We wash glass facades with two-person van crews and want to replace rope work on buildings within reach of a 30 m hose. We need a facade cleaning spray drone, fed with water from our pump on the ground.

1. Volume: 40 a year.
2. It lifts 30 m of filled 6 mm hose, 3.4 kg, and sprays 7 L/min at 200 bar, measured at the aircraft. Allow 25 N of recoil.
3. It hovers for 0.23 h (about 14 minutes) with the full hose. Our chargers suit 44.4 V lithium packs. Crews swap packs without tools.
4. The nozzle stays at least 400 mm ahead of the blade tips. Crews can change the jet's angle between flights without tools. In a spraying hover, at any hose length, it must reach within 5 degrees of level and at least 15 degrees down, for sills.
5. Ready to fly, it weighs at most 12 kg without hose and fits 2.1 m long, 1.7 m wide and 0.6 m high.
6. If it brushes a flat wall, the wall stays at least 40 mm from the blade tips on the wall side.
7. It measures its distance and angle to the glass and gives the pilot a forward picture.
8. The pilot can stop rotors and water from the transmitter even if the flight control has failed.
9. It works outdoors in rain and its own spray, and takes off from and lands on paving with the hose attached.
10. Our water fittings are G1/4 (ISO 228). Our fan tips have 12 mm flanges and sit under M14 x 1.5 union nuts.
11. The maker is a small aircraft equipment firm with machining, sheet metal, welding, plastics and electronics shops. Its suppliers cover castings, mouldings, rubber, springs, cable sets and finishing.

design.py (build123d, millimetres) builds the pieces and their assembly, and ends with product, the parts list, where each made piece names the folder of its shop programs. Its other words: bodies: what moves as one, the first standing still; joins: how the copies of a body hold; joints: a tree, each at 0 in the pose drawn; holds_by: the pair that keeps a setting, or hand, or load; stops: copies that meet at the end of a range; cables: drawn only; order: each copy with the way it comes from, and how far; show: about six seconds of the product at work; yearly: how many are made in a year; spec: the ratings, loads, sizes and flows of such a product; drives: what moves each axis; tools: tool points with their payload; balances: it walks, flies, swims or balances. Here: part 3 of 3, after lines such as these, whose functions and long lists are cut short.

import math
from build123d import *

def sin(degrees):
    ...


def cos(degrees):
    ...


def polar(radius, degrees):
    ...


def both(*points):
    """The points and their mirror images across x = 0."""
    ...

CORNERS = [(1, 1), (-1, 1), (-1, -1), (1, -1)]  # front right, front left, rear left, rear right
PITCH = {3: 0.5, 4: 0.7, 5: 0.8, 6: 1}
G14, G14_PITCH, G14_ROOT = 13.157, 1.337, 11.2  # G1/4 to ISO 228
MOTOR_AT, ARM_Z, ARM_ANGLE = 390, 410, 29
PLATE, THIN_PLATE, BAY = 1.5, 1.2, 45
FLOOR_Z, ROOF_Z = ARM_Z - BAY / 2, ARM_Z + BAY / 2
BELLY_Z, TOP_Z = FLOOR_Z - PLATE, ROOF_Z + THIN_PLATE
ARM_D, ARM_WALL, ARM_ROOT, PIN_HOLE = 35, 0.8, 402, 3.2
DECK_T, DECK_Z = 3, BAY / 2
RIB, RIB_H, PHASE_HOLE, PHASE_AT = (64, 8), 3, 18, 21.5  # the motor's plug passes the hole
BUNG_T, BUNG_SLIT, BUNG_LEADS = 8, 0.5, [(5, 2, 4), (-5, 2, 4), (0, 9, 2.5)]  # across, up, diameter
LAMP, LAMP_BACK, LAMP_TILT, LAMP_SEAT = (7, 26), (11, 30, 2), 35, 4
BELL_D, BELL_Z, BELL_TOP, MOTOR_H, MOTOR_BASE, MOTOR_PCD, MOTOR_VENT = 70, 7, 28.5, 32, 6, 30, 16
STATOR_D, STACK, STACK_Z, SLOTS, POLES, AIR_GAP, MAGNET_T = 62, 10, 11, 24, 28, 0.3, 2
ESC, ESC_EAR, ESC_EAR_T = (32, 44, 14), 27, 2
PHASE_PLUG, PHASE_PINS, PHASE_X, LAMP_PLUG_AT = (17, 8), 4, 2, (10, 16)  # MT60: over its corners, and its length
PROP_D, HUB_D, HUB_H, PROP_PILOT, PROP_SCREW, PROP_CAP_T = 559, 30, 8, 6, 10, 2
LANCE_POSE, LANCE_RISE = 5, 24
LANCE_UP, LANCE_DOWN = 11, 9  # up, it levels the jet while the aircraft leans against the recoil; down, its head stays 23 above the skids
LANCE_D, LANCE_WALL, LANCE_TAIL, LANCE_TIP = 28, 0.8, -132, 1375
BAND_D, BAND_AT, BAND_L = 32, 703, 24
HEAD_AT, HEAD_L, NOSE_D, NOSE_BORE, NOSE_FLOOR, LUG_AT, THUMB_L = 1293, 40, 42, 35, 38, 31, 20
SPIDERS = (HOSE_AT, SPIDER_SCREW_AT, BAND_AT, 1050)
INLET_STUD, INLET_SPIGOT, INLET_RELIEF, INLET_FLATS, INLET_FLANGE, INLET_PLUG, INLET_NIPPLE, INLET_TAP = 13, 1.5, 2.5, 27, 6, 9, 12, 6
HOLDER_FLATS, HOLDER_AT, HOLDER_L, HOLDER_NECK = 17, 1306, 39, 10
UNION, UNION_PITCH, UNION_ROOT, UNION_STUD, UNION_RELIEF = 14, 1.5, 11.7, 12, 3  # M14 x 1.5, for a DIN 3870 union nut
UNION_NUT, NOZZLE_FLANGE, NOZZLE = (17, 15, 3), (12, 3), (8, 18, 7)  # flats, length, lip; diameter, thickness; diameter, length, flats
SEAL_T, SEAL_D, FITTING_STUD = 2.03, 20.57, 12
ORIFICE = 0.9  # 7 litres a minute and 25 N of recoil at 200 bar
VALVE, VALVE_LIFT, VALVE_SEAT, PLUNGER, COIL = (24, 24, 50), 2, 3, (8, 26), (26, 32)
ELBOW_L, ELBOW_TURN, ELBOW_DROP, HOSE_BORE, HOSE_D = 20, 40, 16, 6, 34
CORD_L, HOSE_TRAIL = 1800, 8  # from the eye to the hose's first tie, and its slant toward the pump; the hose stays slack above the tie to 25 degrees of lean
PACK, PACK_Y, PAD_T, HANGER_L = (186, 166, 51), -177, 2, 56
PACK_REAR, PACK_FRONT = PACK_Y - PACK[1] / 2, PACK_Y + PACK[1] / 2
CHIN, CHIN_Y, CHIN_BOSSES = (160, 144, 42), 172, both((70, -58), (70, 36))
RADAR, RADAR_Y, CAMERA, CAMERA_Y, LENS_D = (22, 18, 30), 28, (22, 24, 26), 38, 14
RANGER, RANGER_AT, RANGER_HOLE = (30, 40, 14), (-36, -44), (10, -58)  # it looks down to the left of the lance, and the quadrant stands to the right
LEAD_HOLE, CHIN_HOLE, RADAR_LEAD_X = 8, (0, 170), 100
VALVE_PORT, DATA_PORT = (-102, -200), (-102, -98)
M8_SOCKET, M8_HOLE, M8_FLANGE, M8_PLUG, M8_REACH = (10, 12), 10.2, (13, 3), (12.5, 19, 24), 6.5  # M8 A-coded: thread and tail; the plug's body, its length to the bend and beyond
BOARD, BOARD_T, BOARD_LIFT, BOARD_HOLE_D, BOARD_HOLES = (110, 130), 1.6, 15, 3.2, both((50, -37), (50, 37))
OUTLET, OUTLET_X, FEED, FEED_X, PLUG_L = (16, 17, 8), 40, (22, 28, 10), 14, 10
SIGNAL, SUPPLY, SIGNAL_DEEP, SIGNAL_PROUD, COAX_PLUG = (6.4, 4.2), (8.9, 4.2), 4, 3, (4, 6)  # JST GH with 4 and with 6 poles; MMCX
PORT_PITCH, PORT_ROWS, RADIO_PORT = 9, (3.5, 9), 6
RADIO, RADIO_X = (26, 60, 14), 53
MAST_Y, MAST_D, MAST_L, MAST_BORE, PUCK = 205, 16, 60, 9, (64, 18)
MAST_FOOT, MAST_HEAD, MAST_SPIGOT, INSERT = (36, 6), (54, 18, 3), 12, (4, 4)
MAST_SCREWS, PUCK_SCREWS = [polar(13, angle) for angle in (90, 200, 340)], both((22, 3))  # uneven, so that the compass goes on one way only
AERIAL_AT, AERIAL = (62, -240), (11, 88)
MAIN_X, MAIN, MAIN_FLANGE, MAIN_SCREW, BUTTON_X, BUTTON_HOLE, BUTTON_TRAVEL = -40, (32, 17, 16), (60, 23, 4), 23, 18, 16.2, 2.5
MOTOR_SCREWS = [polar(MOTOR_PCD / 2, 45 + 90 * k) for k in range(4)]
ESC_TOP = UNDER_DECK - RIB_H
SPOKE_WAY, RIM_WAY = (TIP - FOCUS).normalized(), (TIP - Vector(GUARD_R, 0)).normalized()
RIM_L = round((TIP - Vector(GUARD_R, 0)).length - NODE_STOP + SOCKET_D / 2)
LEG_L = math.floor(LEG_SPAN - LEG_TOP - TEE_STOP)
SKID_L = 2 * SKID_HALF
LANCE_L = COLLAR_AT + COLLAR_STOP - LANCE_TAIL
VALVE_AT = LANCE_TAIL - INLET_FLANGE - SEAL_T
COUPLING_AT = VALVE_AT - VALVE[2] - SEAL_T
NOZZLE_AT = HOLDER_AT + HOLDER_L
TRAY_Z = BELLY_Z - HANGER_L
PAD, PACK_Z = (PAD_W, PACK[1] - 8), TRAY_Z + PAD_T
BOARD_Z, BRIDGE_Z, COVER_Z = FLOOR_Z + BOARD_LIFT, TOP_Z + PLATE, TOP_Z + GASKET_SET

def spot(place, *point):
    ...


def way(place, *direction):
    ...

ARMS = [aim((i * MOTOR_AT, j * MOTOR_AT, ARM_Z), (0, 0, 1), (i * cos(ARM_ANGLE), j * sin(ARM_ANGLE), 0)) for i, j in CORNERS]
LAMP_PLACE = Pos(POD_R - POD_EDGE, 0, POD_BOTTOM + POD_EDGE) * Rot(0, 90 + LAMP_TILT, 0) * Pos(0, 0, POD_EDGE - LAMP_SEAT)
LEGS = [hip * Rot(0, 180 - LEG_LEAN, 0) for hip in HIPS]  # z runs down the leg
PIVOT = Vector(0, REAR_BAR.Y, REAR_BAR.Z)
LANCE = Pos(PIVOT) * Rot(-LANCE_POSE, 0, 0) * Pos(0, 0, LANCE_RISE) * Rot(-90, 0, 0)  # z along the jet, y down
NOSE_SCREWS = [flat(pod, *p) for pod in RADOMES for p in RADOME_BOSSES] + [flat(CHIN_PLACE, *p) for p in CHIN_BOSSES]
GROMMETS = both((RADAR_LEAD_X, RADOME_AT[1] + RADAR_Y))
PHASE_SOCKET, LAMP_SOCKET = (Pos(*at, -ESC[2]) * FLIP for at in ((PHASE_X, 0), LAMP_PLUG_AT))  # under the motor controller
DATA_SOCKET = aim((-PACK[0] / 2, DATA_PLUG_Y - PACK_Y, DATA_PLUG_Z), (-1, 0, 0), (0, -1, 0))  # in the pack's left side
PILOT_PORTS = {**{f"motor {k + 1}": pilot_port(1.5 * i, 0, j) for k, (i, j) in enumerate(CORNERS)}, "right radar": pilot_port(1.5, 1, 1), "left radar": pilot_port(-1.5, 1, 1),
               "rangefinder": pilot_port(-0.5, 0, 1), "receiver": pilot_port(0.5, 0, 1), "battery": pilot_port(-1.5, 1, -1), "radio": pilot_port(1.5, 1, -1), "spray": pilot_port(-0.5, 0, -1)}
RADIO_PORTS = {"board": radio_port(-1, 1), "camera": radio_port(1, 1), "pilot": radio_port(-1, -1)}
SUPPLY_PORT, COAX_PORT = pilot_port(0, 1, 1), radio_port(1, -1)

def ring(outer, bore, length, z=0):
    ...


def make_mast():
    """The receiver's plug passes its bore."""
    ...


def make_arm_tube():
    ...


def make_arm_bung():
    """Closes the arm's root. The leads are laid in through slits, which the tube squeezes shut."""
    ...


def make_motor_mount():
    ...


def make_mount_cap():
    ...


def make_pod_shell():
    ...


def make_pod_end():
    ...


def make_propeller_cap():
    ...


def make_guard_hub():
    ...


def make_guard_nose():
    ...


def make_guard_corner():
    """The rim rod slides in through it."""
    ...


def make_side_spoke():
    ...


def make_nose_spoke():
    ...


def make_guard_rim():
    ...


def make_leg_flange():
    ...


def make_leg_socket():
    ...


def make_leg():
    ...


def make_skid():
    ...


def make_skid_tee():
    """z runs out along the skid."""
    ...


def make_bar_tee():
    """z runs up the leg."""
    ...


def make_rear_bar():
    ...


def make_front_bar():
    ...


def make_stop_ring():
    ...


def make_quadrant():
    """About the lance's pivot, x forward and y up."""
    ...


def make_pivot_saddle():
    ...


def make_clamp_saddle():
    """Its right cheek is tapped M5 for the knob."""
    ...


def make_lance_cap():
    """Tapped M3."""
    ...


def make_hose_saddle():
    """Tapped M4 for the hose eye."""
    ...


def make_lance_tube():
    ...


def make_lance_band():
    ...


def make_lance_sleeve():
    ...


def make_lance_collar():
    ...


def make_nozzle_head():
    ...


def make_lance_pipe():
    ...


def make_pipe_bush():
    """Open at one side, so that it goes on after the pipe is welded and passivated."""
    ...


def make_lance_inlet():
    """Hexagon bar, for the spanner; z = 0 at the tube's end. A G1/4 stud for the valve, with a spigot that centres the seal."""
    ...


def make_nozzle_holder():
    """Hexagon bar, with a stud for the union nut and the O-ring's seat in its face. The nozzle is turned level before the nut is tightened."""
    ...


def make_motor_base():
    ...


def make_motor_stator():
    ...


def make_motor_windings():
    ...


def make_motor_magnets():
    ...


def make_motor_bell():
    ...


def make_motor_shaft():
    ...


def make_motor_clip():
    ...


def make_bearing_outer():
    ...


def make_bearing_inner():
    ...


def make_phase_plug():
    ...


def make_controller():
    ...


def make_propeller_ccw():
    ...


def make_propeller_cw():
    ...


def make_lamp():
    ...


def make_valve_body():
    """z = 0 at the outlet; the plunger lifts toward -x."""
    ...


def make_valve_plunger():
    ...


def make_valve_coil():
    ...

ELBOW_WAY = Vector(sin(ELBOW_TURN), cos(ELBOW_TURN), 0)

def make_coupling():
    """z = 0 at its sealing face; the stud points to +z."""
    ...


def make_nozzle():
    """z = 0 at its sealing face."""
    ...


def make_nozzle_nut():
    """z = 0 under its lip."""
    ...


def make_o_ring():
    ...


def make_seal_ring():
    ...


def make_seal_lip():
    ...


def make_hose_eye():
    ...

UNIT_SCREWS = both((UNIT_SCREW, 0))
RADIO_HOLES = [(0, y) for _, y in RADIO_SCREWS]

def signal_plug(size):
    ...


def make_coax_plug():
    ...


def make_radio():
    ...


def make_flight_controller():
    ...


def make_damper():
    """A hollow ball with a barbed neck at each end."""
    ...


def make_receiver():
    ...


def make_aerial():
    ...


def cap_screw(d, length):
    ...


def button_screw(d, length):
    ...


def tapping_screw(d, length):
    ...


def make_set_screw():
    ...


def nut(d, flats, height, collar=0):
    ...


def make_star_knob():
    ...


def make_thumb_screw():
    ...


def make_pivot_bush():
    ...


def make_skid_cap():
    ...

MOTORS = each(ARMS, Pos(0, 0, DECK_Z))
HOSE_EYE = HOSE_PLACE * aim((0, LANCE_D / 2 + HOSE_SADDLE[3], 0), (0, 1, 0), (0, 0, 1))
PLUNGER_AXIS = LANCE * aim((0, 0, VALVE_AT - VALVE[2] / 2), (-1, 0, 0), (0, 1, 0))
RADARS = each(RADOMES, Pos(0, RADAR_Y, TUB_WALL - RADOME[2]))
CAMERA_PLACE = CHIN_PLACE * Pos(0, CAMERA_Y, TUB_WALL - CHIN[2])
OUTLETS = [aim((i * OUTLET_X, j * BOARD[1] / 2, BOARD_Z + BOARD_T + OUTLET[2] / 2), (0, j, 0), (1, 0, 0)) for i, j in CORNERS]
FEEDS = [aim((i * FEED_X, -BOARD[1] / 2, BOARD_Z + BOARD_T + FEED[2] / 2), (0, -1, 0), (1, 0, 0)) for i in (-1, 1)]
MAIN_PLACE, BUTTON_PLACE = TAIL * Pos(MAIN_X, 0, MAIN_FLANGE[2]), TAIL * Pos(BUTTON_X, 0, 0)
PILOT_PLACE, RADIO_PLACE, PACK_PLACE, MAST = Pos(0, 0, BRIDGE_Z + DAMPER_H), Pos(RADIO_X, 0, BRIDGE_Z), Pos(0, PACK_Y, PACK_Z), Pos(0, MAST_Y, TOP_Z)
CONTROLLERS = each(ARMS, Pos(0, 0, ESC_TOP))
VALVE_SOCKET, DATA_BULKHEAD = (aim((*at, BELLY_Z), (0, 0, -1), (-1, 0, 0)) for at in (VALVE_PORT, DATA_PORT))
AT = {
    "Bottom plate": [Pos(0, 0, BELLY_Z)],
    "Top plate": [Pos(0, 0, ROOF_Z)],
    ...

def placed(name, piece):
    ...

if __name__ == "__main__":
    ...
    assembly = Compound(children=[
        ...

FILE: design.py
        *placed("Damper", make_damper()),  # Damper
        *placed("Flight controller", make_flight_controller()),  # Flight controller
        *placed("Radio", make_radio()),  # Radio
        *placed("Radio screw", button_screw(3, 5)),  # Radio screw
        *placed("Signal plug", signal_plug(SIGNAL)),  # Signal plug
        *placed("Supply plug", signal_plug(SUPPLY)),  # Supply plug
        *placed("Aerial plug", make_coax_plug()),  # Aerial plug
        *placed("Aerial", make_aerial()),  # Aerial
        *placed("Aerial nut", nut(6, 10, 3)),  # Aerial nut
        *placed("Mast", make_mast()),  # Mast
        *placed("Mast insert", ring(INSERT[0], 3, INSERT[1], -INSERT[1])),  # Mast insert
        *placed("Mast screw", button_screw(3, 5)),  # Mast screw
        *placed("Satellite receiver", make_receiver()),  # Satellite receiver
        *placed("Receiver screw", button_screw(3, 8)),  # Receiver screw
        *placed("Arm tube", make_arm_tube()),  # Arm tube
        *placed("Arm bung", make_arm_bung()),  # Arm bung
        *placed("Motor mount", make_motor_mount()),  # Motor mount
        *placed("Mount cap", make_mount_cap()),  # Mount cap
        *placed("Mount screw", cap_screw(3, 16)),  # Mount screw
        *placed("Mount clocking screw", button_screw(3, 6)),  # Mount clocking screw
        *placed("Motor base", make_motor_base()),  # Motor base
        *placed("Motor stator", make_motor_stator()),  # Motor stator
        *placed("Motor windings", make_motor_windings()),  # Motor windings
        *placed("Motor bearing outer ring", make_bearing_outer()),  # Motor bearing outer ring
        *placed("Motor bearing inner ring", make_bearing_inner()),  # Motor bearing inner ring
        *placed("Motor bell", make_motor_bell()),  # Motor bell
        *placed("Motor magnets", make_motor_magnets()),  # Motor magnets
        *placed("Motor shaft", make_motor_shaft()),  # Motor shaft
        *placed("Motor clip", make_motor_clip()),  # Motor clip
        *placed("Motor screw", button_screw(4, 8)),  # Motor screw
        *placed("Motor controller", make_controller()),  # Motor controller
        *placed("Motor plug", make_phase_plug()),  # Motor plug
        *placed("Lamp plug", signal_plug(SIGNAL)),  # Lamp plug
        *placed("Controller screw", button_screw(3, 6)),  # Controller screw
        *placed("Pod shell", make_pod_shell()),  # Pod shell
        *placed("Front pod end", make_pod_end()),  # Front pod end
        *placed("Rear pod end", make_pod_end()),  # Rear pod end
        *placed("Front lamp", make_lamp()),  # Front lamp
        *placed("Rear lamp", make_lamp()),  # Rear lamp
        *placed("Front pod screw", tapping_screw(2.2, 13)),  # Front pod screw
        *placed("Rear pod screw", tapping_screw(2.2, 9.5)),  # Rear pod screw
        *placed("Propeller CCW", make_propeller_ccw()),  # Propeller CCW
        *placed("Propeller CW", make_propeller_cw()),  # Propeller CW
        *placed("Propeller cap", make_propeller_cap()),  # Propeller cap
        *placed("Propeller screw", cap_screw(3, 16)),  # Propeller screw
        *placed("Guard hub", make_guard_hub()),  # Guard hub
        *placed("Guard screw", button_screw(3, 10)),  # Guard screw
        *placed("Side spoke", make_side_spoke()),  # Side spoke
        *placed("Nose spoke", make_nose_spoke()),  # Nose spoke
        *placed("Guard corner", make_guard_corner()),  # Guard corner
        *placed("Guard nose", make_guard_nose()),  # Guard nose
        *placed("Guard rim", make_guard_rim()),  # Guard rim
        *placed("Leg flange", make_leg_flange()),  # Leg flange
        *placed("Leg socket", make_leg_socket()),  # Leg socket
        *placed("Flange screw", button_screw(4, 12)),  # Flange screw
        *placed("Leg", make_leg()),  # Leg
        *placed("Bar tee", make_bar_tee()),  # Bar tee
        *placed("Bar bolt", cap_screw(3, 25)),  # Bar bolt
        *placed("Bar nut", nut(3, 5.5, 2.4, 1.6)),  # Bar nut
        *placed("Rear bar", make_rear_bar()),  # Rear bar
        *placed("Front bar", make_front_bar()),  # Front bar
        *placed("Skid tee", make_skid_tee()),  # Skid tee
        *placed("Skid", make_skid()),  # Skid
        *placed("Skid bolt", cap_screw(3, 30)),  # Skid bolt
        *placed("Skid nut", nut(3, 5.5, 2.4, 1.6)),  # Skid nut
        *placed("Skid cap", make_skid_cap()),  # Skid cap
        *placed("Stop ring", make_stop_ring()),  # Stop ring
        *placed("Quadrant", make_quadrant()),  # Quadrant
        *placed("Set screw", make_set_screw()),  # Set screw
        *placed("Pivot saddle", make_pivot_saddle()),  # Pivot saddle
        *placed("Pivot bush", make_pivot_bush()),  # Pivot bush
        *placed("Clamp saddle", make_clamp_saddle()),  # Clamp saddle
        *placed("Knob washer", ring(10, 5.3, 1)),  # Knob washer
        *placed("Wave washer", ring(10, 5.3, 0.5)),  # Wave washer
        *placed("Star knob", make_star_knob()),  # Star knob
        *placed("Lance cap", make_lance_cap()),  # Lance cap
        *placed("Lance cap screw", cap_screw(3, 25)),  # Lance cap screw
        *placed("Hose saddle", make_hose_saddle()),  # Hose saddle
        *placed("Hose saddle screw", cap_screw(3, 14)),  # Hose saddle screw
        *placed("Lance tube", make_lance_tube()),  # Lance tube
        *placed("Lance band", make_lance_band()),  # Lance band
        *placed("Lance collar", make_lance_collar()),  # Lance collar
        *placed("Lance sleeve", make_lance_sleeve()),  # Lance sleeve
        *placed("Nozzle head", make_nozzle_head()),  # Nozzle head
        *placed("Insert", ring(5, 4, 6, -6)),  # Insert
        *placed("Thumb screw", make_thumb_screw()),  # Thumb screw
        *placed("Lance inlet", make_lance_inlet()),  # Lance inlet
        *placed("Inlet screw", button_screw(3, 6)),  # Inlet screw
        *placed("Hose eye", make_hose_eye()),  # Hose eye
        *placed("Lance pipe", make_lance_pipe()),  # Lance pipe
        *placed("Pipe bush", make_pipe_bush()),  # Pipe bush
        *placed("Pipe bush screw", tapping_screw(3.5, 9.5)),  # Pipe bush screw
        *placed("Nozzle holder", make_nozzle_holder()),  # Nozzle holder
        *placed("Nozzle", make_nozzle()),  # Nozzle
        *placed("Nozzle seal", make_o_ring()),  # Nozzle seal
        *placed("Nozzle nut", make_nozzle_nut()),  # Nozzle nut
        *placed("Bonded seal ring", make_seal_ring()),  # Bonded seal ring
        *placed("Bonded seal lip", make_seal_lip()),  # Bonded seal lip
        *placed("Valve body", make_valve_body()),  # Valve body
        *placed("Valve plunger", make_valve_plunger()),  # Valve plunger
        *placed("Valve coil", make_valve_coil()),  # Valve coil
        *placed("Hose coupling", make_coupling()),  # Hose coupling
    ])

# ---------------------------------------------------------------- the product
def copies(name, *numbers):
    return [f"{name}-{n}" for n in numbers or range(1, len(AT[name]) + 1)]


def share(name, k, among=4):
    """The copies that belong to arm, leg or side k."""
    count = len(AT[name]) // among
    return copies(name)[k * count:(k + 1) * count]


def place_of(copy):
    name, _, number = copy.rpartition("-")
    return AT[name][int(number) - 1]


def put(names, travel=60, side=(0, 0, 1)):
    """Steps that bring copies in from a side of their own frames; those that come the same way share a step."""
    steps = {}
    for copy in copies(names) if isinstance(names, str) else names:
        steps.setdefault(tuple(round(v, 5) + 0 for v in way(place_of(copy), *side)), []).append(copy)
    return [{"put": group, "from": list(direction), "travel": travel} for direction, group in steps.items()]


def bring(names, direction, travel=60):
    return [{"put": names, "from": list(direction), "travel": travel}]


def group(name, first, steps, direction, travel=80):
    """Built aside on its first copies, then brought in as one."""
    return [{"group": name, "steps": [{"put": first}, *steps]}, *bring(["@" + name], direction, travel)]


def joined(kind, first, second):
    return [[a, b, kind] for a, b in zip(first, second)]


def twice(items):
    return [item for item in items for _ in (1, 2)]


def made(name, material, finish, folder=None, **more):
    return {name: {"folder": folder or name.lower().replace(" ", "_"), "material": material, "finish": finish, **more}}


def bought(name, sold_as, material, finish, grams, *threads, **more):
    return {name: {"bought": sold_as, "material": material, "finish": finish, "grams": grams, **({"threads": list(threads)} if threads else {}), **more}}


def standard(size, *names, finish="blackened steel"):
    return {name: {"bought": size, "material": "stainless steel 304", "finish": finish} for name in names}


def thread(d, z0, z1, at=(0, 0), pitch=None, male=False):
    return {"male": male, "d": d, "pitch": pitch or PITCH[d], "from": [*at, z0], "to": [*at, z1]}


def lead(d, finish, *stops, body="frame"):
    """Each stop is (point, heading), or (point, heading, body)."""
    return {"d": d, "finish": finish, "through": [[(*stop, body)[2], list(stop[0]), list(Vector(stop[1]).normalized())] for stop in stops]}


def along(place, point, heading, *body):
    return spot(place, *point), way(place, *heading), *body


ABOVE, BELOW, AHEAD, ASTERN = (0, 0, 1), (0, 0, -1), (0, 1, 0), (0, -1, 0)
JET = way(LANCE, 0, 0, 1)
ROTOR_NAMES = ["front right rotor", "front left rotor", "rear left rotor", "rear right rotor"]
FIXED = ["Motor base", "Motor stator", "Motor windings", "Motor bearing outer ring"]
SPINNING = ["Motor bell", "Motor magnets", "Motor shaft", "Motor clip", "Motor bearing inner ring"]
PROPELLERS = ["Propeller CCW-1", "Propeller CW-1", "Propeller CCW-2", "Propeller CW-2"]
ON_LANCE = ["Pivot saddle", "Pivot bush", "Clamp saddle", "Knob washer", "Wave washer", "Star knob", "Lance cap", "Lance cap screw", "Hose saddle", "Hose saddle screw", "Hose eye", "Lance tube", "Lance band",
            "Lance collar", "Lance sleeve", "Nozzle head", "Insert", "Thumb screw", "Lance inlet", "Inlet screw", "Lance pipe", "Pipe bush", "Pipe bush screw", "Nozzle holder", "Nozzle", "Nozzle seal", "Nozzle nut",
            "Bonded seal ring", "Bonded seal lip", "Valve body", "Valve coil", "Hose coupling"]
LANCE_ENDS = [-LANCE_UP - LANCE_POSE, LANCE_DOWN - LANCE_POSE]


def arm_steps(k):
    end = "Front" if k < 2 else "Rear"
    outward = way(ARMS[k], 1, 0, 0)
    steps = [
        *bring([copy for name in FIXED + SPINNING for copy in share(name, k)], ABOVE), *put(share("Motor screw", k)),
        *bring(share("Motor controller", k), BELOW), *put(share("Controller screw", k)), *put(share("Motor plug", k) + share("Lamp plug", k), 20),
        *bring(share("Arm tube", k), BELOW), *bring(share("Mount cap", k), BELOW), *put(share("Mount screw", k) + share("Mount clocking screw", k)),
        *bring(share("Corner filler", k), -outward, 120), *bring(share("Arm bung", k), -outward),
        *bring(share("Pod shell", k), BELOW),
        *group(f"pod end {k + 1}", share(f"{end} pod end", k % 2, 2), put(share(f"{end} lamp", k % 2, 2), 60, BELOW), outward),
        *(put(share("Guard hub", k, 2)) + put(share("Guard screw", k, 2)) if k < 2 else []), *put(share(f"{end} pod screw", k % 2, 2))]
    return group(f"arm {k + 1}", share("Motor mount", k), steps, ABOVE)


def seal_steps(k, direction):
    return bring(share("Bonded seal ring", k, 2) + share("Bonded seal lip", k, 2), direction)


ORDER = [
    {"put": ["Bottom plate-1"]}, *put("Clinch nut"),
    *bring(copies("Lower clamp") + copies("Frame post") + copies("Panel post") + copies("Hip post") + copies("Board standoff"), ABOVE),
    *put(copies("Frame screw") + copies("Clocking screw") + copies("Post screw") + copies("Standoff screw")),
    *bring(copies("Tray hanger"), BELOW), *put("Hanger screw"), *put("Battery buffer", 60, BELOW), *put(copies("Grommet") + ["Large grommet-1"]), *put("Panel socket"), *put("Panel socket nut"),
    *[step for k in range(2) for step in group(f"side panel {k + 1}", share("Side panel", k, 2), put(share("Side nut", k, 2), 15), ABOVE)], *put(share("Side screw", 0, 2)),
    *[step for k in range(4) for step in group(f"leg socket {k + 1}", share("Leg flange", k), put(share("Leg socket", k)), BELOW)], *put("Flange screw"),
    *[step for k in range(2) for step in group(f"radar pod {k + 1}", share("Radar pod", k, 2), put(share("Radar", k, 2)) + put(share("Sensor screw", k)), BELOW)],
    *group("sensor housing", ["Sensor housing-1"], put("Rangefinder") + put(share("Sensor screw", 3)) + put("Camera") + put(share("Sensor screw", 2)) + put("Camera window"), BELOW),
    *put("Nose screw"),
    *group("power board", ["Power board-1"], bring(copies("Outlet socket") + copies("Feed socket"), ABOVE), ABOVE), *put("Board screw"),
    *[step for k in range(4) for step in arm_steps(k)],
    *put(copies("Outlet plug") + copies("Feed plug"), 20), *bring(copies("Upper clamp"), ABOVE),
    *group("top plate", ["Top plate-1"], [
        *put("Aerial"), *put("Aerial nut"), *group("mast", ["Mast-1"], put("Mast insert") + put("Satellite receiver") + put("Receiver screw"), ABOVE), *put("Mast screw")], ABOVE),
    *put(copies("Clamp screw") + copies("Top screw") + share("Side screw", 1, 2)), *put("Nose panel"),
    *group("tail panel", ["Tail panel-1"], put("Main socket") + put("Main socket screw") + put(["Stop button body-1", "Stop button-1"]) + put("Stop button nut"), ASTERN), *put("Panel screw"),
    *group("avionics", ["Avionics deck-1"], put(copies("Damper") + ["Radio-1"]) + put("Radio screw") + put("Flight controller"), ABOVE), *put("Deck screw"),
    *put(copies("Signal plug") + ["Supply plug-1", "Aerial plug-1"], 15),
    *put("Cover gasket", 80), *put("Cover"), *put("Cover bush"), *put("Cover screw"),
    *group("battery tray", ["Battery tray-1"], put("Battery pad"), BELOW), *put("Tray screw"),
    *put(["Leg-2"], LEG_L), *put(["Bar tee-2"], 200, BELOW), *bring(["Front bar-1"], (1, 0, 0)), *bring(["Quadrant-1"], (1, 0, 0), 130), *put(["Set screw-3"]),
    *bring(["Bar tee-1"], (1, 0, 0)), *put(["Leg-1"], LEG_L + 60),
    *put(["Leg-3"], LEG_L), *put(["Bar tee-3"], 300, BELOW), *bring(["Rear bar-1"], (1, 0, 0)), *bring(["Stop ring-2"], (1, 0, 0), 160),
    *group("pivot saddle", ["Pivot saddle-1"], put("Pivot bush"), (1, 0, 0), 140), *bring(["Stop ring-1"], (1, 0, 0), 100), *put(copies("Set screw", 1, 2)),
    *bring(["Bar tee-4"], (1, 0, 0)), *put(["Leg-4"], LEG_L + 60), *put("Bar bolt"), *put("Bar nut"),
    *[step for k in range(4) for step in bring(share("Skid tee", k), way(LEGS[k], 0, 0, 1))],
    *bring(copies("Skid"), AHEAD, SKID_L), *put("Skid bolt"), *put("Skid nut", 12), *put("Skid cap"),
    *bring(["Clamp saddle-1"], (-1, 0, 0)), *put("Knob washer", 30), *put("Wave washer", 30), *put("Star knob", 30),
    {"group": "lance", "steps": [
        {"put": ["Lance tube-1"]}, *put("Lance band", LANCE_L - BAND_AT), *put("Lance collar"), *put("Lance sleeve"), *group("nozzle head", ["Nozzle head-1"], put("Insert"), JET),
        *group("water pipe", ["Lance inlet-1"], put("Lance pipe") + put("Nozzle holder") + put("Pipe bush", 40, AHEAD), -JET, LANCE_TIP + 140),
        *put("Inlet screw"), *put("Pipe bush screw"), *put("Thumb screw"), *put("Nozzle seal"), *put("Nozzle"), *put("Nozzle nut"),
        *seal_steps(0, -JET), *bring(["Valve body-1", "Valve plunger-1", "Valve coil-1"], -JET), *seal_steps(1, -JET), *put("Hose coupling", 60, BELOW)]},
    {"put": ["@lance"], "path": [list(way(LANCE, 0, -22, 0)), list(JET * 650)]},  # tail first from the front; it is rolled in its saddles until the valve's coil lies to the left
    *put("Lance cap", 18, AHEAD), *put("Lance cap screw"), *group("hose saddle", ["Hose saddle-1"], put("Hose eye"), way(LANCE, 0, 1, 0)), *put("Hose saddle screw"), *put(["Valve plug-1", "Data plug-1"], 15),
    *put("Side spoke"), *put("Nose spoke"), *put("Guard nose", 60, (1, 0, 0)), *put("Guard corner", 60, SPOKE_WAY), *put("Guard rim", RIM_L + 20),
    *bring(["Battery-1"], ASTERN, PACK[1] + 20), {"put": copies("Battery strap"), "in_place": "tied"}, *put(["Battery plug-1", "Battery data plug-1"], 20),
    *put(PROPELLERS), *put("Propeller cap"), *put("Propeller screw")]

HEADER_Z = BOARD_Z + BOARD_T + 7
HEADERS = {"pilot": (0, 55), "radio": (20, 55), "valve": (-20, 55), "stop": (48, -8), "spray": (-18, 23)}  # the small sockets on the power board
RED, BLACK, GREY, WHITE, VIOLET, CORD = "#c0281e plastic", "black rubber", "#b4b4b0 plastic", "white plastic", "#6a4c9c plastic", "white fabric"


def into(socket, length=SIGNAL_PROUD):
    """A lead's end in the back of its plug."""
    return along(socket, (0, 0, length), BELOW)


def to_pilot(name):
    return into(PILOT_PLACE * PILOT_PORTS[name])


def to_radio(name):
    return into(RADIO_PLACE * RADIO_PORTS[name])


def phase_lead(k, angle):
    """Down through the deck, and round into the plug under the controller."""
    x, y = polar(PHASE_PINS, angle)
    end, bend = ESC_TOP - ESC[2] - PHASE_PLUG[1], (PHASE_AT + 1 - PHASE_X) / 2
    fall = PHASE_X + x + 2 * bend
    return lead(3, BLACK, *[along(ARMS[k], point, heading) for point, heading in (
        ((fall, y, DECK_Z + STACK_Z - 3), BELOW), ((fall, y, end), BELOW), ((fall - bend, y, end - bend), (-1, 0, 0)), ((PHASE_X + x, y, end), ABOVE))])


def arm_leads(k):
    arm, (i, j) = ARMS[k], CORNERS[k]
    inward, home = (-1, 0, 0), (0, -j, 0)
    runs = [[along(arm, (x, y, z + rise), inward) for x, rise in ((-ESC[0] / 2, 4), (BUNG_T - ARM_ROOT, 0), (-ARM_ROOT, 0))] for y, z, _ in BUNG_LEADS]
    leads = [phase_lead(k, angle) for angle in (0, 120, 240)]
    leads.append(lead(1.5, BLACK, along(arm * LAMP_PLACE, (0, 10, -LAMP_BACK[2]), BELOW), along(arm, (18, 15, -9), inward), into(CONTROLLERS[k] * LAMP_SOCKET)))
    for run, side, finish in zip(runs, (i * j, -i * j), (RED, BLACK)):
        leads.append(lead(4, finish, *run, ((i * (21 - 3.6 * side), j * 160, 412), home), ((i * (OUTLET_X - 3.6 * side), j * (BOARD[1] / 2 + PLUG_L), OUTLETS[k].position.Z), home)))
    leads.append(lead(2.5, WHITE, *runs[2], ((i * 21, j * 160, 420), home), ((i * 18, j * 100, 430), (0, -j, 0.45)), to_pilot(f"motor {k + 1}")))
    return leads


def radar_lead(i, name):
    x, y = GROMMETS[i < 0]
    return lead(2.5, BLACK, ((x, y, RADARS[0].position.Z + RADAR[2]), ABOVE), ((x, y, FLOOR_Z + 3), ABOVE), ((x - i * 3, y - 16, 405), (-i * 0.4, -1, 0)), ((i * 68, 140, 414), (-i * 0.7, -1, 0.2)),
                ((i * 36, 85, 438), (-i * 0.5, -1, 0.5)), to_pilot(name))


def supply_leads(side, finish):
    """From the pack to its plug, and from the main socket to both feed plugs."""
    pole, z = side * MAIN[0] / 4, PACK_Z + PACK[2] / 2
    plug_y, bend = MAIN_PLACE.position.Y - MAIN[2], (ARM_Z - z) / 2
    return [lead(6, finish, ((MAIN_X + pole, PACK_REAR, z), ASTERN), ((MAIN_X + pole, plug_y, z), ASTERN), ((MAIN_X + pole, plug_y - bend, z + bend), ABOVE), along(MAIN_PLACE, (pole, 0, MAIN[2]), BELOW)),
            *[lead(5, finish, along(MAIN_PLACE, (MAIN[0] / 2, 3.5 * side, -deep), (1, 0, 0)), ((lane, -223, ARM_Z + 3.5 * side), AHEAD), ((feed.position.X + 5 * side, -150, 402), AHEAD),
                   along(feed, (5 * side, 0, PLUG_L), BELOW)) for feed, deep, lane in zip(FEEDS, (17, 11), (-6, 0))]]


RANGER_X, RANGER_Y, LOOP_X, LOOP_Y = RANGER_AT[0], CHIN_Y + RANGER_AT[1], RANGER_HOLE[0], CHIN_Y + RANGER_HOLE[1]
CHIN_Z, M8_TAIL_Z, M8_BEND = BELLY_Z - CHIN[2], BELLY_Z + M8_SOCKET[1], M8_FLANGE[1] + M8_PLUG[1] - M8_REACH
HOSE_END = Vector(0, 0, COUPLING_AT - ELBOW_L) + ELBOW_WAY * ELBOW_DROP
CORD_TOP, HOSE_WAY = spot(HOSE_EYE, 0, 0, 15), Vector(sin(HOSE_TRAIL), 0, -cos(HOSE_TRAIL))
CORD_END = CORD_TOP + HOSE_WAY * CORD_L
HOSE_TIE = CORD_END - Vector(0, HOSE_D / 2, 0)

# Rails:
#   44.4 V, 43 A in hover with 30 m of hose and 128 A peak: battery, 6 mm leads, battery plug, main socket, two feed plugs side by side (64 A peak each), the power board's shunts, four outlets.
#     Each outlet feeds one 60 A motor controller by two 4 mm leads in the arm (32 A peak); the motor's and the lamp's leads plug into the controller.
#     The outlets' return runs through the board's main switch, four power transistors.
#   44.4 V, 0.2 A through a fuse and a transistor of its own: the valve's coil, by the grey lead and its panel socket.
#   12 V, 3 A from the board's first converter: radio, and camera (through the radio).
#   5 V, 3 A from the second: flight controller, and through it both radars, the rangefinder and the satellite receiver. They draw 1.3 A, on two contacts each way;
#     the same lead brings the current and voltage readings. The valve's command goes back by a lead of its own.
#   Signals: a white lead from the flight controller to each motor controller's opto-coupler; the radio has a link to it and a coaxial lead to the aerial;
#     the violet lead brings it the cell voltages and temperature from the pack's protection board.
#   Stop: the latching button, or the radio's stop output from the pilot's transmitter, grounds the gates of the main switch and of the valve's transistor.
#     That takes the power off all four motor controllers and shuts the valve, whatever the flight controller does. The button is pressed before the battery is plugged in;
#     turning rotors are stopped by radio.
CABLES = [
    *[cable for k in range(4) for cable in arm_leads(k)], radar_lead(1, "right radar"), radar_lead(-1, "left radar"), *supply_leads(-1, RED), *supply_leads(1, BLACK),
    lead(3, BLACK, ((*HEADERS["pilot"], HEADER_Z), ABOVE), ((*HEADERS["pilot"], 438), ABOVE), into(PILOT_PLACE * SUPPLY_PORT)),
    lead(2, BLACK, ((*HEADERS["spray"], HEADER_Z), ABOVE), ((-17, 10, 424), (0.1, -1, 0)), ((-8, -46, 426), (0.1, -1, 0)), ((-6, -59, 439), ABOVE), ((-4.5, -46, 452), AHEAD), to_pilot("spray")),
    lead(2.5, RED, ((*HEADERS["radio"], HEADER_Z), ABOVE), ((32, 62, 432), (1, 0.2, 0.8)), ((RADIO_X - RADIO_PORT, 48, BRIDGE_Z + RADIO[2] / 2), ASTERN), to_radio("board")),
    lead(2, BLACK, along(PILOT_PLACE * PILOT_PORTS["radio"], (0, 0, SIGNAL_PROUD), ABOVE), ((30, -50, 451), (1, 0, -0.4)), to_radio("pilot")),
    lead(2, BLACK, ((*AERIAL_AT, TOP_Z - 8), BELOW), ((52, -240, 417), (-1, 0, 0)), ((20, -230, 425), (-1, 0.8, 0)), ((10, -200, 426), AHEAD), ((12, -140, 428), (0.2, 1, 0)),
         ((45, -90, 438), (0.5, 1, 0.2)), into(RADIO_PLACE * COAX_PORT, COAX_PLUG[1])),
    lead(2.5, BLACK, along(BUTTON_PLACE, (0, 0, -33), BELOW), ((10, -180, 418), (-0.1, 1, 0.2)), ((10, -130, 421), (0.1, 1, 0)), ((40, -50, 425), (0.4, 1, 0)),
         ((HEADERS["stop"][0], HEADERS["stop"][1] - 13, HEADER_Z + 13), AHEAD), ((*HEADERS["stop"], HEADER_Z), BELOW)),
    lead(2.5, BLACK, along(MAST, (0, 0, MAST_L + PLATE + 0.5), BELOW), ((0, MAST_Y, ROOF_Z - 3), BELOW), ((2, MAST_Y - 13, 417), (0.2, -1, 0)), ((9, 143, 422), (0, -1, 0.2)),
         ((8, 90, 438), (0, -1, 0.4)), to_pilot("receiver")),
    lead(2.5, BLACK, along(CAMERA_PLACE, (3, -CAMERA[1] / 2, 14), ASTERN), ((3, CHIN_HOLE[1] + 2, FLOOR_Z - 4), ABOVE), ((10, 155, 404), (0.3, -1, 0.2)), ((14, 125, 417), (0.5, -1, 0.3)),
         ((36, 98, 421), (1, -1, 0.3)), ((55, 70, 438), (0.3, -1, 0.4)), to_radio("camera")),
    lead(4, GREY, ((RANGER_X, RANGER_Y + RANGER[1] / 2, CHIN_Z - 7), AHEAD), (((RANGER_X + LOOP_X) / 2, RANGER_Y + 44, CHIN_Z - 7), (1, 0, 0)), ((LOOP_X, LOOP_Y + 16, CHIN_Z - 15), ASTERN),
         ((LOOP_X, LOOP_Y, CHIN_Z), ABOVE), ((7, LOOP_Y + 20, CHIN_Z + 18), (-0.2, 1, 0)), ((-3, CHIN_HOLE[1] - 1, FLOOR_Z - 3), ABOVE), ((-9, 148, 406), (0, -1, 0.1)), ((-8, 90, 434), (0, -1, 0.6)), to_pilot("rangefinder")),
    lead(4, GREY, ((*HEADERS["valve"], HEADER_Z), ABOVE), ((-32, 43, 427), (-0.9, -1, 0)), ((-68, -4, 425), (-0.8, -1, 0)), ((-87, -45, 422), (-0.15, -1, 0)), ((-102, -100, 420), (-0.1, -1, 0)),
         ((VALVE_PORT[0], VALVE_PORT[1] + 18, M8_TAIL_Z + 18), ASTERN), ((*VALVE_PORT, M8_TAIL_Z), BELOW)),
    lead(4, GREY, along(VALVE_SOCKET, (0, 0, M8_BEND + M8_PLUG[2]), ABOVE), ((*VALVE_PORT, TRAY_Z - 20), BELOW), ((-84, -200, 276), (1, 0, -0.5)), ((-42, -216, 272), (0.6, -1, 0)),
         along(LANCE, (-34, 0, VALVE_AT - VALVE[2] / 2 + COIL[0] / 2), BELOW, "lance")),
    lead(3.5, VIOLET, along(PACK_PLACE * DATA_SOCKET, (0, 0, PLUG_L), ABOVE), ((-130, -149, 363), (-1, 0.2, 0.1)), ((-155, -122, 369), AHEAD), along(DATA_BULKHEAD, (M8_PLUG[2], 0, M8_BEND), (-1, 0, 0))),
    lead(2.5, VIOLET, ((*DATA_PORT, M8_TAIL_Z), ABOVE), ((DATA_PORT[0] + 13, DATA_PORT[1], M8_TAIL_Z + 13), (1, 0, 0.2)), ((-55, -95, 423), (1, 0.3, 0.5)), ((-28, -75, 445), (0.7, 1, 0.7)), to_pilot("battery")),
    # The sleeved 6 mm supply hose as it hangs in flight, with a slack bight above its first tie
    lead(HOSE_D, WHITE, along(LANCE, HOSE_END, ELBOW_WAY, "lance"), ((42, -334, 150), (0, -0.02, -1)), ((40, -335, -250), BELOW), ((40, -335, -1170), BELOW), ((135, -167, -1370), (0.6, 1, 0)),
         (HOSE_TIE - HOSE_WAY * 12, HOSE_WAY), (HOSE_TIE + HOSE_WAY * 100, HOSE_WAY)),
    lead(HOSE_D + 6, CORD, (HOSE_TIE - HOSE_WAY * 12, HOSE_WAY), (HOSE_TIE + HOSE_WAY * 12, HOSE_WAY)),
    lead(3, CORD, (CORD_TOP, HOSE_WAY, "lance"), (CORD_END, HOSE_WAY))]

STRONG, ALLOY, NYLON, STEEL = "aluminium 7075-T6", "aluminium 6061-T6", "PA12", "stainless steel 316"
ANODISED, DYED = "black anodised", "#202124 plastic"
MOTOR = "brushless outrunner motor 6210, 170 KV, 52 V 1400 W, 60 N thrust, with two sealed 688 ball bearings"
VALVE_NAME = "solenoid valve 2/2, G1/4, 350 bar, closed at rest, 48 V 10 W"  # it pulls in from 38 V; shutting on 7 litres a minute adds 40 bar to the hose's 200
SEAL, BUTTON = "bonded seal G 1/4, 13.74 x 20.57 x 2.03, nitrile, 400 bar", "panel push button 16 mm, latching, flush, 3 A"
UNDERSIDE = [thread(3, 0, 5, p) for p in UNIT_SCREWS]

product = {
    "name": "Facade cleaning spray drone",
    "yearly": 40,
    "balances": True,
    "pieces": {name: entry for piece in [
        *[made(name, STRONG, ANODISED) for name in ("Bottom plate", "Top plate", "Avionics deck", "Battery tray", "Tail panel", "Quadrant", "Rear bar", "Front bar", "Side spoke", "Nose spoke", "Guard rim")],
        made("Side panel", "aluminium 5052-H32", ANODISED), made("Nose panel", "PC", DYED), made("Camera window", "PC", "clear"),
        *[made(name, ALLOY, ANODISED) for name in ("Lower clamp", "Upper clamp", "Frame post", "Panel post", "Hip post", "Tray hanger", "Cover bush", "Motor mount", "Mount cap", "Propeller cap", "Leg flange",
                                                   "Leg socket", "Stop ring", "Pivot saddle", "Clamp saddle", "Hose saddle", "Lance cap", "Arm tube", "Leg", "Skid", "Lance tube", "Lance sleeve")],
        *[made(name, NYLON, DYED) for name in ("Sensor housing", "Pod shell", "Guard hub", "Guard corner", "Guard nose", "Bar tee", "Skid tee", "Lance band", "Lance collar", "Nozzle head", "Pipe bush",
                                               "Corner filler", "Mast")],
        made("Radar pod", NYLON, "#ff8a1e plastic"), made("Front pod end", NYLON, DYED, "pod_end"), made("Rear pod end", NYLON, "#241c80 plastic", "pod_end"),
        made("Cover", "ASA", "white plastic"), made("Cover gasket", "foam", BLACK), made("Battery pad", "foam", BLACK), made("Arm bung", "foam", BLACK), made("Power board", "FR4", "green plastic"),
        made("Lance pipe", STEEL, "stainless steel"),
        made("Lance inlet", STEEL, "stainless steel", threads=[thread(G14, -INLET_FLANGE - INLET_STUD, -INLET_FLANGE - INLET_SPIGOT - INLET_RELIEF, pitch=G14_PITCH, male=True)]),
        made("Nozzle holder", STEEL, "stainless steel", threads=[thread(UNION, HOLDER_L, HOLDER_L - UNION_STUD + UNION_RELIEF, pitch=UNION_PITCH, male=True)]),
        bought("Motor base", MOTOR, "aluminium 7075-T6", ANODISED, 42, *[thread(4, 0, MOTOR_BASE, p) for p in MOTOR_SCREWS]),
        bought("Motor stator", MOTOR, "electrical steel M270-35A", "grey steel", 92), bought("Motor windings", MOTOR, "copper", "copper", 62),
        bought("Motor bell", MOTOR, "aluminium and steel", ANODISED, 58, *[thread(3, MOTOR_H, MOTOR_H - 6, p) for p in both((PROP_SCREW, 0))]),
        bought("Motor magnets", MOTOR, "neodymium magnet", "nickel", 28), bought("Motor shaft", MOTOR, "stainless steel 420", "steel", 13), bought("Motor clip", MOTOR, "spring steel", "blackened steel", 0.4),
        bought("Motor bearing outer ring", MOTOR, "bearing steel 100Cr6", "steel", 2.6), bought("Motor bearing inner ring", MOTOR, "bearing steel 100Cr6", "steel", 1.4),
        bought("Motor controller", "potted brushless motor controller, 52 V 60 A, opto-coupled, with sockets for motor and lamp", "aluminium", ANODISED, 50),
        bought("Motor plug", "MT60 plug, 3 poles, 60 A peak", "PA6", "yellow plastic", 4), bought("Lamp plug", "sealed signal plug, 2 poles, 1 A", "PA6", "black plastic", 0.3),
        bought("Propeller CCW", "carbon propeller 22 x 6.5 inch, anticlockwise", "carbon fibre", "#2b2e34 plastic", 50), bought("Propeller CW", "carbon propeller 22 x 6.5 inch, clockwise", "carbon fibre", "#2b2e34 plastic", 50),
        bought("Front lamp", "sealed LED marker lamp, white, 12 V 0.5 W", "PC", "#c8ccd0 plastic", 2), bought("Rear lamp", "sealed LED marker lamp, blue, 12 V 0.5 W", "PC", "#b4a8ff plastic", 2),
        bought("Battery", "lithium polymer battery pack 12S, 44.4 V 12000 mAh, in a hard case, with protection board, 150 A fuse, thermistor and data socket", "lithium polymer cells", "#2a2a2c plastic", 3000),
        bought("Battery strap", "hook-and-loop strap 16 x 450", "fabric", "black fabric", 6, flexible=True),
        bought("Battery buffer", "silicone sleeve for a 7 mm post, 10 x 44", "silicone", BLACK, 2),
        bought("Battery plug", "QS8 anti-spark power plug, 2 poles, 110 A, 180 A peak", "PA6", "#f0601e plastic", 20), bought("Battery data plug", "sealed latching data plug, 3 poles", "PA6", "#c8b890 plastic", 2),
        bought("Main socket", "QS8 panel power socket, 2 poles, 110 A, 180 A peak, with two M3 brass inserts", "PA6", "#f0601e plastic", 22, *[thread(3, -MAIN_FLANGE[2], 0, p) for p in both((MAIN_SCREW, 0))]),
        bought("Outlet socket", "XT60PW board socket, 2 poles, 30 A, 60 A peak", "PA6", "yellow plastic", 4), bought("Outlet plug", "XT60 plug, 2 poles, 30 A, 60 A peak", "PA6", "yellow plastic", 4),
        bought("Feed socket", "XT90PW board socket, 2 poles, 45 A, 90 A peak", "PA6", "yellow plastic", 9), bought("Feed plug", "XT90 plug, 2 poles, 45 A, 90 A peak", "PA6", "yellow plastic", 8),
        bought("Stop button body", BUTTON, "stainless steel 304", "stainless steel", 13.7, thread(16, 0, -15, pitch=1, male=True)), bought("Stop button", BUTTON, "stainless steel 304", "red paint", 2.3),
        bought("Stop button nut", "panel nut M16x1", "brass", "nickel", 2.4, thread(16, 0, 3, pitch=1)),
        bought("Flight controller", "flight controller with inertial sensors and barometer, 5 V 3 W", "aluminium", "dark grey paint", 65),
        bought("Damper", "hollow silicone damping ball 13 x 12, for 6.5 mm holes, 0.45 N/mm", "silicone", "#3c64b4 rubber", 0.9),
        bought("Signal plug", "JST GH plug, 4 poles, latching", "brass in PA6", WHITE, 0.2), bought("Supply plug", "JST GH plug, 6 poles, latching", "brass in PA6", WHITE, 0.3), bought("Aerial plug", "MMCX coaxial plug", "brass", "gold", 0.6),
        bought("Radio", "control and video radio with a stop output, 2.4 GHz, 12 V 4 W", "aluminium", ANODISED, 40, *[thread(3, 0, 5, p) for p in RADIO_HOLES]),
        bought("Aerial", "stub aerial 2.4 GHz with bulkhead foot", "TPE", DYED, 10, thread(6, 0, -8, pitch=0.75, male=True)),
        bought("Satellite receiver", "satellite receiver with compass, 5 V 1 W", "ASA", DYED, 45, *[thread(3, 0, 6, p) for p in PUCK_SCREWS]),
        bought("Radar", "ranging radar 24 GHz, 5 V 1 W", "PBT", "dark grey plastic", 20, *UNDERSIDE), bought("Camera", "pilot camera, 12 V 1 W", "aluminium", ANODISED, 18, *UNDERSIDE),
        bought("Rangefinder", "laser rangefinder 12 m, 5 V 0.5 W", "PC", "black plastic", 14, *UNDERSIDE),
        bought("Grommet", "rubber grommet for a 12 mm hole, 12 x 8, 1.5 mm panel", "rubber", BLACK, 0.91, flexible=True),  # the sealant round the leads in all three grommets is not drawn
        bought("Panel socket", "sealed M8 panel socket, 3 poles, 60 V 3 A", "brass", "nickel", 6.2, thread(M8_SOCKET[0], -M8_SOCKET[1], 0, pitch=0.75, male=True),
               thread(8, M8_FLANGE[1], M8_FLANGE[1] - M8_REACH - 0.5, pitch=1)),
        bought("Panel socket nut", "panel nut M10x0.75", "brass", "nickel", 1, thread(M8_SOCKET[0], 0, 2.5, pitch=0.75)),
        *[bought(name, f"sealed M8 cable plug, {form}, 3 poles, 60 V 3 A", "PA6", "black plastic", 6, thread(8, 0, -M8_REACH, pitch=1, male=True)) for name, form in (("Valve plug", "straight"), ("Data plug", "angled"))],
        bought("Large grommet", "rubber grommet for a 16 mm hole, 16 x 12, 1.5 mm panel", "rubber", BLACK, 1.38, flexible=True),
        bought("Board standoff", "insulating nylon standoff M3 x 15, female-female", "PA6", "black plastic", 0.4, thread(3, 0, BOARD_LIFT / 2), thread(3, BOARD_LIFT, BOARD_LIFT / 2)),
        bought("Skid cap", "rubber end cap for 16 mm tube", "rubber EPDM", "#84283c rubber", 13),
        bought("Pivot bush", "flanged plain bush 12 x 14 x 9, flange 20, plastic", "filled pa6 with solid lubricant", "dark grey plastic", 0.77),
        bought("Star knob", "star knob 25, M5x16 stud, DIN 6336", "PA6-GF30 on a steel stud", "black plastic", 8.6, thread(5, 0, -16, male=True)),
        bought("Thumb screw", "knurled thumb screw M4 x 20, with collar, head 16 x 9.5", "stainless steel 303", "blackened steel", 9.3, thread(4, 0, -THUMB_L, male=True)),
        bought("Hose eye", "eye bolt M4 x 6, stainless A4", STEEL, "stainless steel", 7, thread(4, 0, -6, male=True)),
        bought("Valve body", VALVE_NAME, STEEL, "stainless steel", 150, thread(G14, 0, -12, pitch=G14_PITCH), thread(G14, -VALVE[2], 12 - VALVE[2], pitch=G14_PITCH)),
        bought("Valve plunger", VALVE_NAME, "stainless steel 430", "stainless steel", 10), bought("Valve coil", VALVE_NAME, "copper in PBT", "dark grey plastic", 65),
        bought("Hose coupling", "swivel elbow quick coupling G1/4, 350 bar", STEEL, "stainless steel", 65, thread(G14, 0, FITTING_STUD, pitch=G14_PITCH, male=True)),
        bought("Nozzle", f"flanged fan nozzle tip, 25 degrees, orifice {ORIFICE}, 350 bar", STEEL, "stainless steel", 7),
        bought("Nozzle nut", "union nut M14x1.5, DIN 3870, 400 bar", STEEL, "stainless steel", 14, thread(UNION, 0, UNION_NUT[2] - UNION_NUT[1], pitch=UNION_PITCH)),
        {"Nozzle seal": {"bought": "ORING 6x1.5", "material": "rubber NBR", "finish": BLACK}},
        bought("Bonded seal ring", SEAL, STEEL, "stainless steel", 2), bought("Bonded seal lip", SEAL, "rubber NBR", BLACK, 0.15),
        # Machine screws without a lock nut are set with a threadlocker that is safe for plastics, which is not drawn
        standard("ISO7380 M3x5", "Radio screw", "Mast screw"), standard("ISO7380 M3x6", "Sensor screw", "Main socket screw", "Side screw", "Mount clocking screw", "Controller screw", "Inlet screw"),
        standard("ISO7380 M3x8", "Clocking screw", "Post screw", "Top screw", "Panel screw", "Hanger screw", "Tray screw", "Nose screw", "Board screw", "Standoff screw", "Receiver screw", "Deck screw"),
        standard("ISO7380 M3x10", "Frame screw", "Guard screw"), standard("ISO7380 M3x12", "Cover screw"), standard("ISO7380 M4x8", "Motor screw"), standard("ISO7380 M4x12", "Flange screw"),
        standard("ISO4762 M3x14", "Hose saddle screw"), standard("ISO4762 M3x16", "Mount screw", "Propeller screw"), standard("ISO4762 M3x25", "Bar bolt", "Lance cap screw"), standard("ISO4762 M3x30", "Skid bolt", "Clamp screw"),
        standard("ISO4026 M3x5", "Set screw"), standard("TAPPING 2.2x9.5", "Rear pod screw"), standard("TAPPING 2.2x13", "Front pod screw"),
        standard("ISO10511 M3", "Skid nut", "Bar nut"), standard("ISO4035 M6x0.75", "Aerial nut"), standard("TAPPING 3.5x9.5", "Pipe bush screw"), standard("ISO7089 M5", "Knob washer"), standard("DIN137 M5", "Wave washer"),
        {"Clinch nut": {"bought": "CLINCH M3"}},  # the hardened stainless kind, for 7075
        {"Side nut": {"bought": "CLINCH M3"}, "Mast insert": {"bought": "INSERT M3x4"}, "Insert": {"bought": "INSERT M4x6"}}] for name, entry in piece.items()},
    "bodies": {
        "frame": ["Bottom plate-1"],
        **{rotor: [copy for name in SPINNING + ["Propeller cap", "Propeller screw"] for copy in share(name, k)] + [PROPELLERS[k]] for k, rotor in enumerate(ROTOR_NAMES)},
        "lance": [copy for name in ON_LANCE for copy in copies(name)],
        "plunger": ["Valve plunger-1"],
        "button": ["Stop button-1"]},
    "joins": [
        *joined("clamp", copies("Upper clamp"), twice(copies("Arm tube"))), *joined("clamp", copies("Mount cap"), copies("Arm tube")),
        *joined("clamp", ["Pivot saddle-1", "Clamp saddle-1", "Hose saddle-1"], ["Lance tube-1"] * 3),
        *joined("weld", copies("Leg flange"), copies("Leg socket")), *joined("weld", ["Lance inlet-1", "Nozzle holder-1"], twice(["Lance pipe-1"])),  # TIG; the pipe's ends are clocked in a jig
        *joined("glue", copies("Leg socket") + copies("Bar tee") + copies("Skid tee"), copies("Leg") * 3),  # epoxy, as on all bonded tubes; each leg unbolts as one spare part
        *joined("glue", copies("Side spoke") + copies("Nose spoke"), twice(copies("Guard hub")) + copies("Guard hub")),
        *joined("glue", copies("Side spoke") + copies("Nose spoke"), copies("Guard corner") + copies("Guard nose")),
        *joined("glue", copies("Guard rim") * 2, copies("Guard corner") + twice(copies("Guard nose"))),
        *joined("glue", twice(["Lance tube-1", "Lance sleeve-1"]), ["Lance band-1", "Lance collar-1", "Lance collar-1", "Nozzle head-1"]), *joined("glue", copies("Pipe bush"), ["Lance pipe-1"] * len(SPIDERS)),
        # Panels, corner fillers and mast are bedded in a silicone sealant, which is cut to open the frame; it is not drawn
        *[[piece, plate, "glue"] for piece in copies("Side panel") + copies("Corner filler") + ["Nose panel-1", "Tail panel-1"] for plate in ("Bottom plate-1", "Top plate-1")],

        *joined("glue", copies("Corner filler") * 3, copies("Arm tube") + copies("Side panel", 1, 2, 2, 1) + twice(["Nose panel-1", "Tail panel-1"])),
        ["Mast-1", "Top plate-1", "glue"], ["Camera window-1", "Sensor housing-1", "glue"],
        *joined("glue", copies("Battery pad"), twice(["Battery tray-1"])),
        *joined("glue", copies("Front lamp") + copies("Rear lamp"), copies("Front pod end") + copies("Rear pod end")),
        *joined("press", copies("Skid cap"), copies("Skid", 1, 2, 2, 1)), *joined("press", copies("Pivot bush"), twice(["Pivot saddle-1"])), *joined("press", copies("Arm bung"), copies("Arm tube")),
        *joined("press", copies("Battery buffer"), copies("Tray hanger", 5, 6)),
        *joined("press", copies("Clinch nut"), ["Bottom plate-1"] * len(NOSE_SCREWS)), *[[piece, f"Side panel-{k + 1}", "press"] for k in range(2) for piece in share("Side nut", k, 2)],
        ["Insert-1", "Nozzle head-1", "press"], *joined("press", copies("Mast insert"), ["Mast-1"] * len(MAST_SCREWS)),  # knurled, and melted in
        *joined("snap", copies("Grommet") + ["Large grommet-1"], ["Bottom plate-1"] * (len(GROMMETS) + 1)),
        *[[damper, plate, "snap"] for damper in copies("Damper") for plate in ("Avionics deck-1", "Flight controller-1")],
        *joined("solder", copies("Outlet socket") + copies("Feed socket"), ["Power board-1"] * 6),
        # The plugs' sprung contacts and latches hold them, and they pull out by hand
        *joined("press", copies("Outlet plug") + copies("Feed plug") + ["Battery plug-1", "Battery data plug-1"], copies("Outlet socket") + copies("Feed socket") + ["Main socket-1", "Battery-1"]),
        *joined("press", copies("Motor plug") + copies("Lamp plug"), copies("Motor controller") * 2),
        *joined("press", ["Supply plug-1"] + copies("Signal plug") + ["Aerial plug-1"], ["Flight controller-1"] * (len(PILOT_PORTS) + 1) + ["Radio-1"] * (len(RADIO_PORTS) + 1)),
        *joined("tie", copies("Battery strap") * 2, twice(copies("Tray hanger", 1, 2)))],  # closed by hook and loop over 150
    "joints": [
        *[{"name": rotor, "type": "hinge", "on": "frame", "moves": rotor, "at": list(MOTORS[k].position), "axis": [0, 0, 1]} for k, rotor in enumerate(ROTOR_NAMES)],
        {"name": "lance", "type": "hinge", "on": "frame", "moves": "lance", "at": list(PIVOT), "axis": [-1, 0, 0], "range": LANCE_ENDS,
         "holds_by": ["Clamp saddle-1", "Quadrant-1"]},  # set by hand on the ground; the knob draws saddle and quadrant together
        {"name": "valve", "type": "slide", "on": "lance", "moves": "plunger", "at": list(PLUNGER_AXIS.position), "axis": [-1, 0, 0], "range": [-VALVE_LIFT, 0]},
        {"name": "stop", "type": "slide", "on": "frame", "moves": "button", "at": list(BUTTON_PLACE.position), "axis": [0, 1, 0], "range": [0, BUTTON_TRAVEL]}],
    "stops": [{"joint": "lance", "at": at, "between": ["Star knob-1", "Quadrant-1"]} for at in LANCE_ENDS]
    + [{"joint": "valve", "at": at, "between": ["Valve plunger-1", "Valve body-1"]} for at in (-VALVE_LIFT, 0)],
    "drives": [
        *[{"joint": rotor, "by": [f"Motor stator-{k + 1}", f"Motor magnets-{k + 1}"], "rated": 1, "peak": 1.8, "speed": 5800 * 6, "brake": False} for k, rotor in enumerate(ROTOR_NAMES)],
        {"joint": "valve", "by": ["Valve body-1", "Valve plunger-1"], "rated": 25, "peak": 40, "speed": 100, "brake": False}],
    "tools": [{"on": "Nozzle-1", "at": list(spot(LANCE, 0, 0, LANCE_TIP)), "payload_kg": 0},
              {"on": "Hose eye-1", "at": list(spot(HOSE_EYE, 0, 0, 11)), "payload_kg": 3.4}],  # 30 m of filled 6 mm hose
    "cables": CABLES,
    "order": ORDER,
    "show": [
        {"move": {"valve": -VALVE_LIFT, "lance": LANCE_ENDS[1]}, "seconds": 0.5}, {"move": {"lance": LANCE_ENDS[0]}, "seconds": 1.3},
        *[{"move": {**{rotor: turns * 360 * (-1) ** k for k, rotor in enumerate(ROTOR_NAMES)}, "valve": valve}, "seconds": seconds, "steady": True} for turns, valve, seconds in (
            (2, -VALVE_LIFT, 1), (3, 0, 0.3), (10, 0, 2.2), (11, -VALVE_LIFT, 0.3), (12, -VALVE_LIFT, 0.6))]],
    "spec": {
        "grams": 9000,
        "volts": 44.4, "watts": 1900, "run_hours": 0.23,  # in hover, with the full hose
        "mates": [["Nozzle holder-1", "M14x1.5"], ["Lance inlet-1", "G1/4"]],
        "loads": [{"on": "Motor mount-3", "newtons": 60, "way": [0, 0, 1]}, {"on": "Nozzle-1", "newtons": 25, "way": list(-JET)},
                  {"on": "Hose eye-1", "newtons": 34, "way": [0, 0, -1]}, {"in": "Lance pipe-1", "bar": 200}],
        "flows": [{"of": "water", "bar": 200, "in": list(spot(LANCE, *(HOSE_END - ELBOW_WAY * 2))), "out": list(spot(LANCE, 0, 0, NOZZLE_AT + 10)),
                   "open": {"valve": 0}, "shut": {"valve": -VALVE_LIFT}, "bore": ORIFICE}]}}
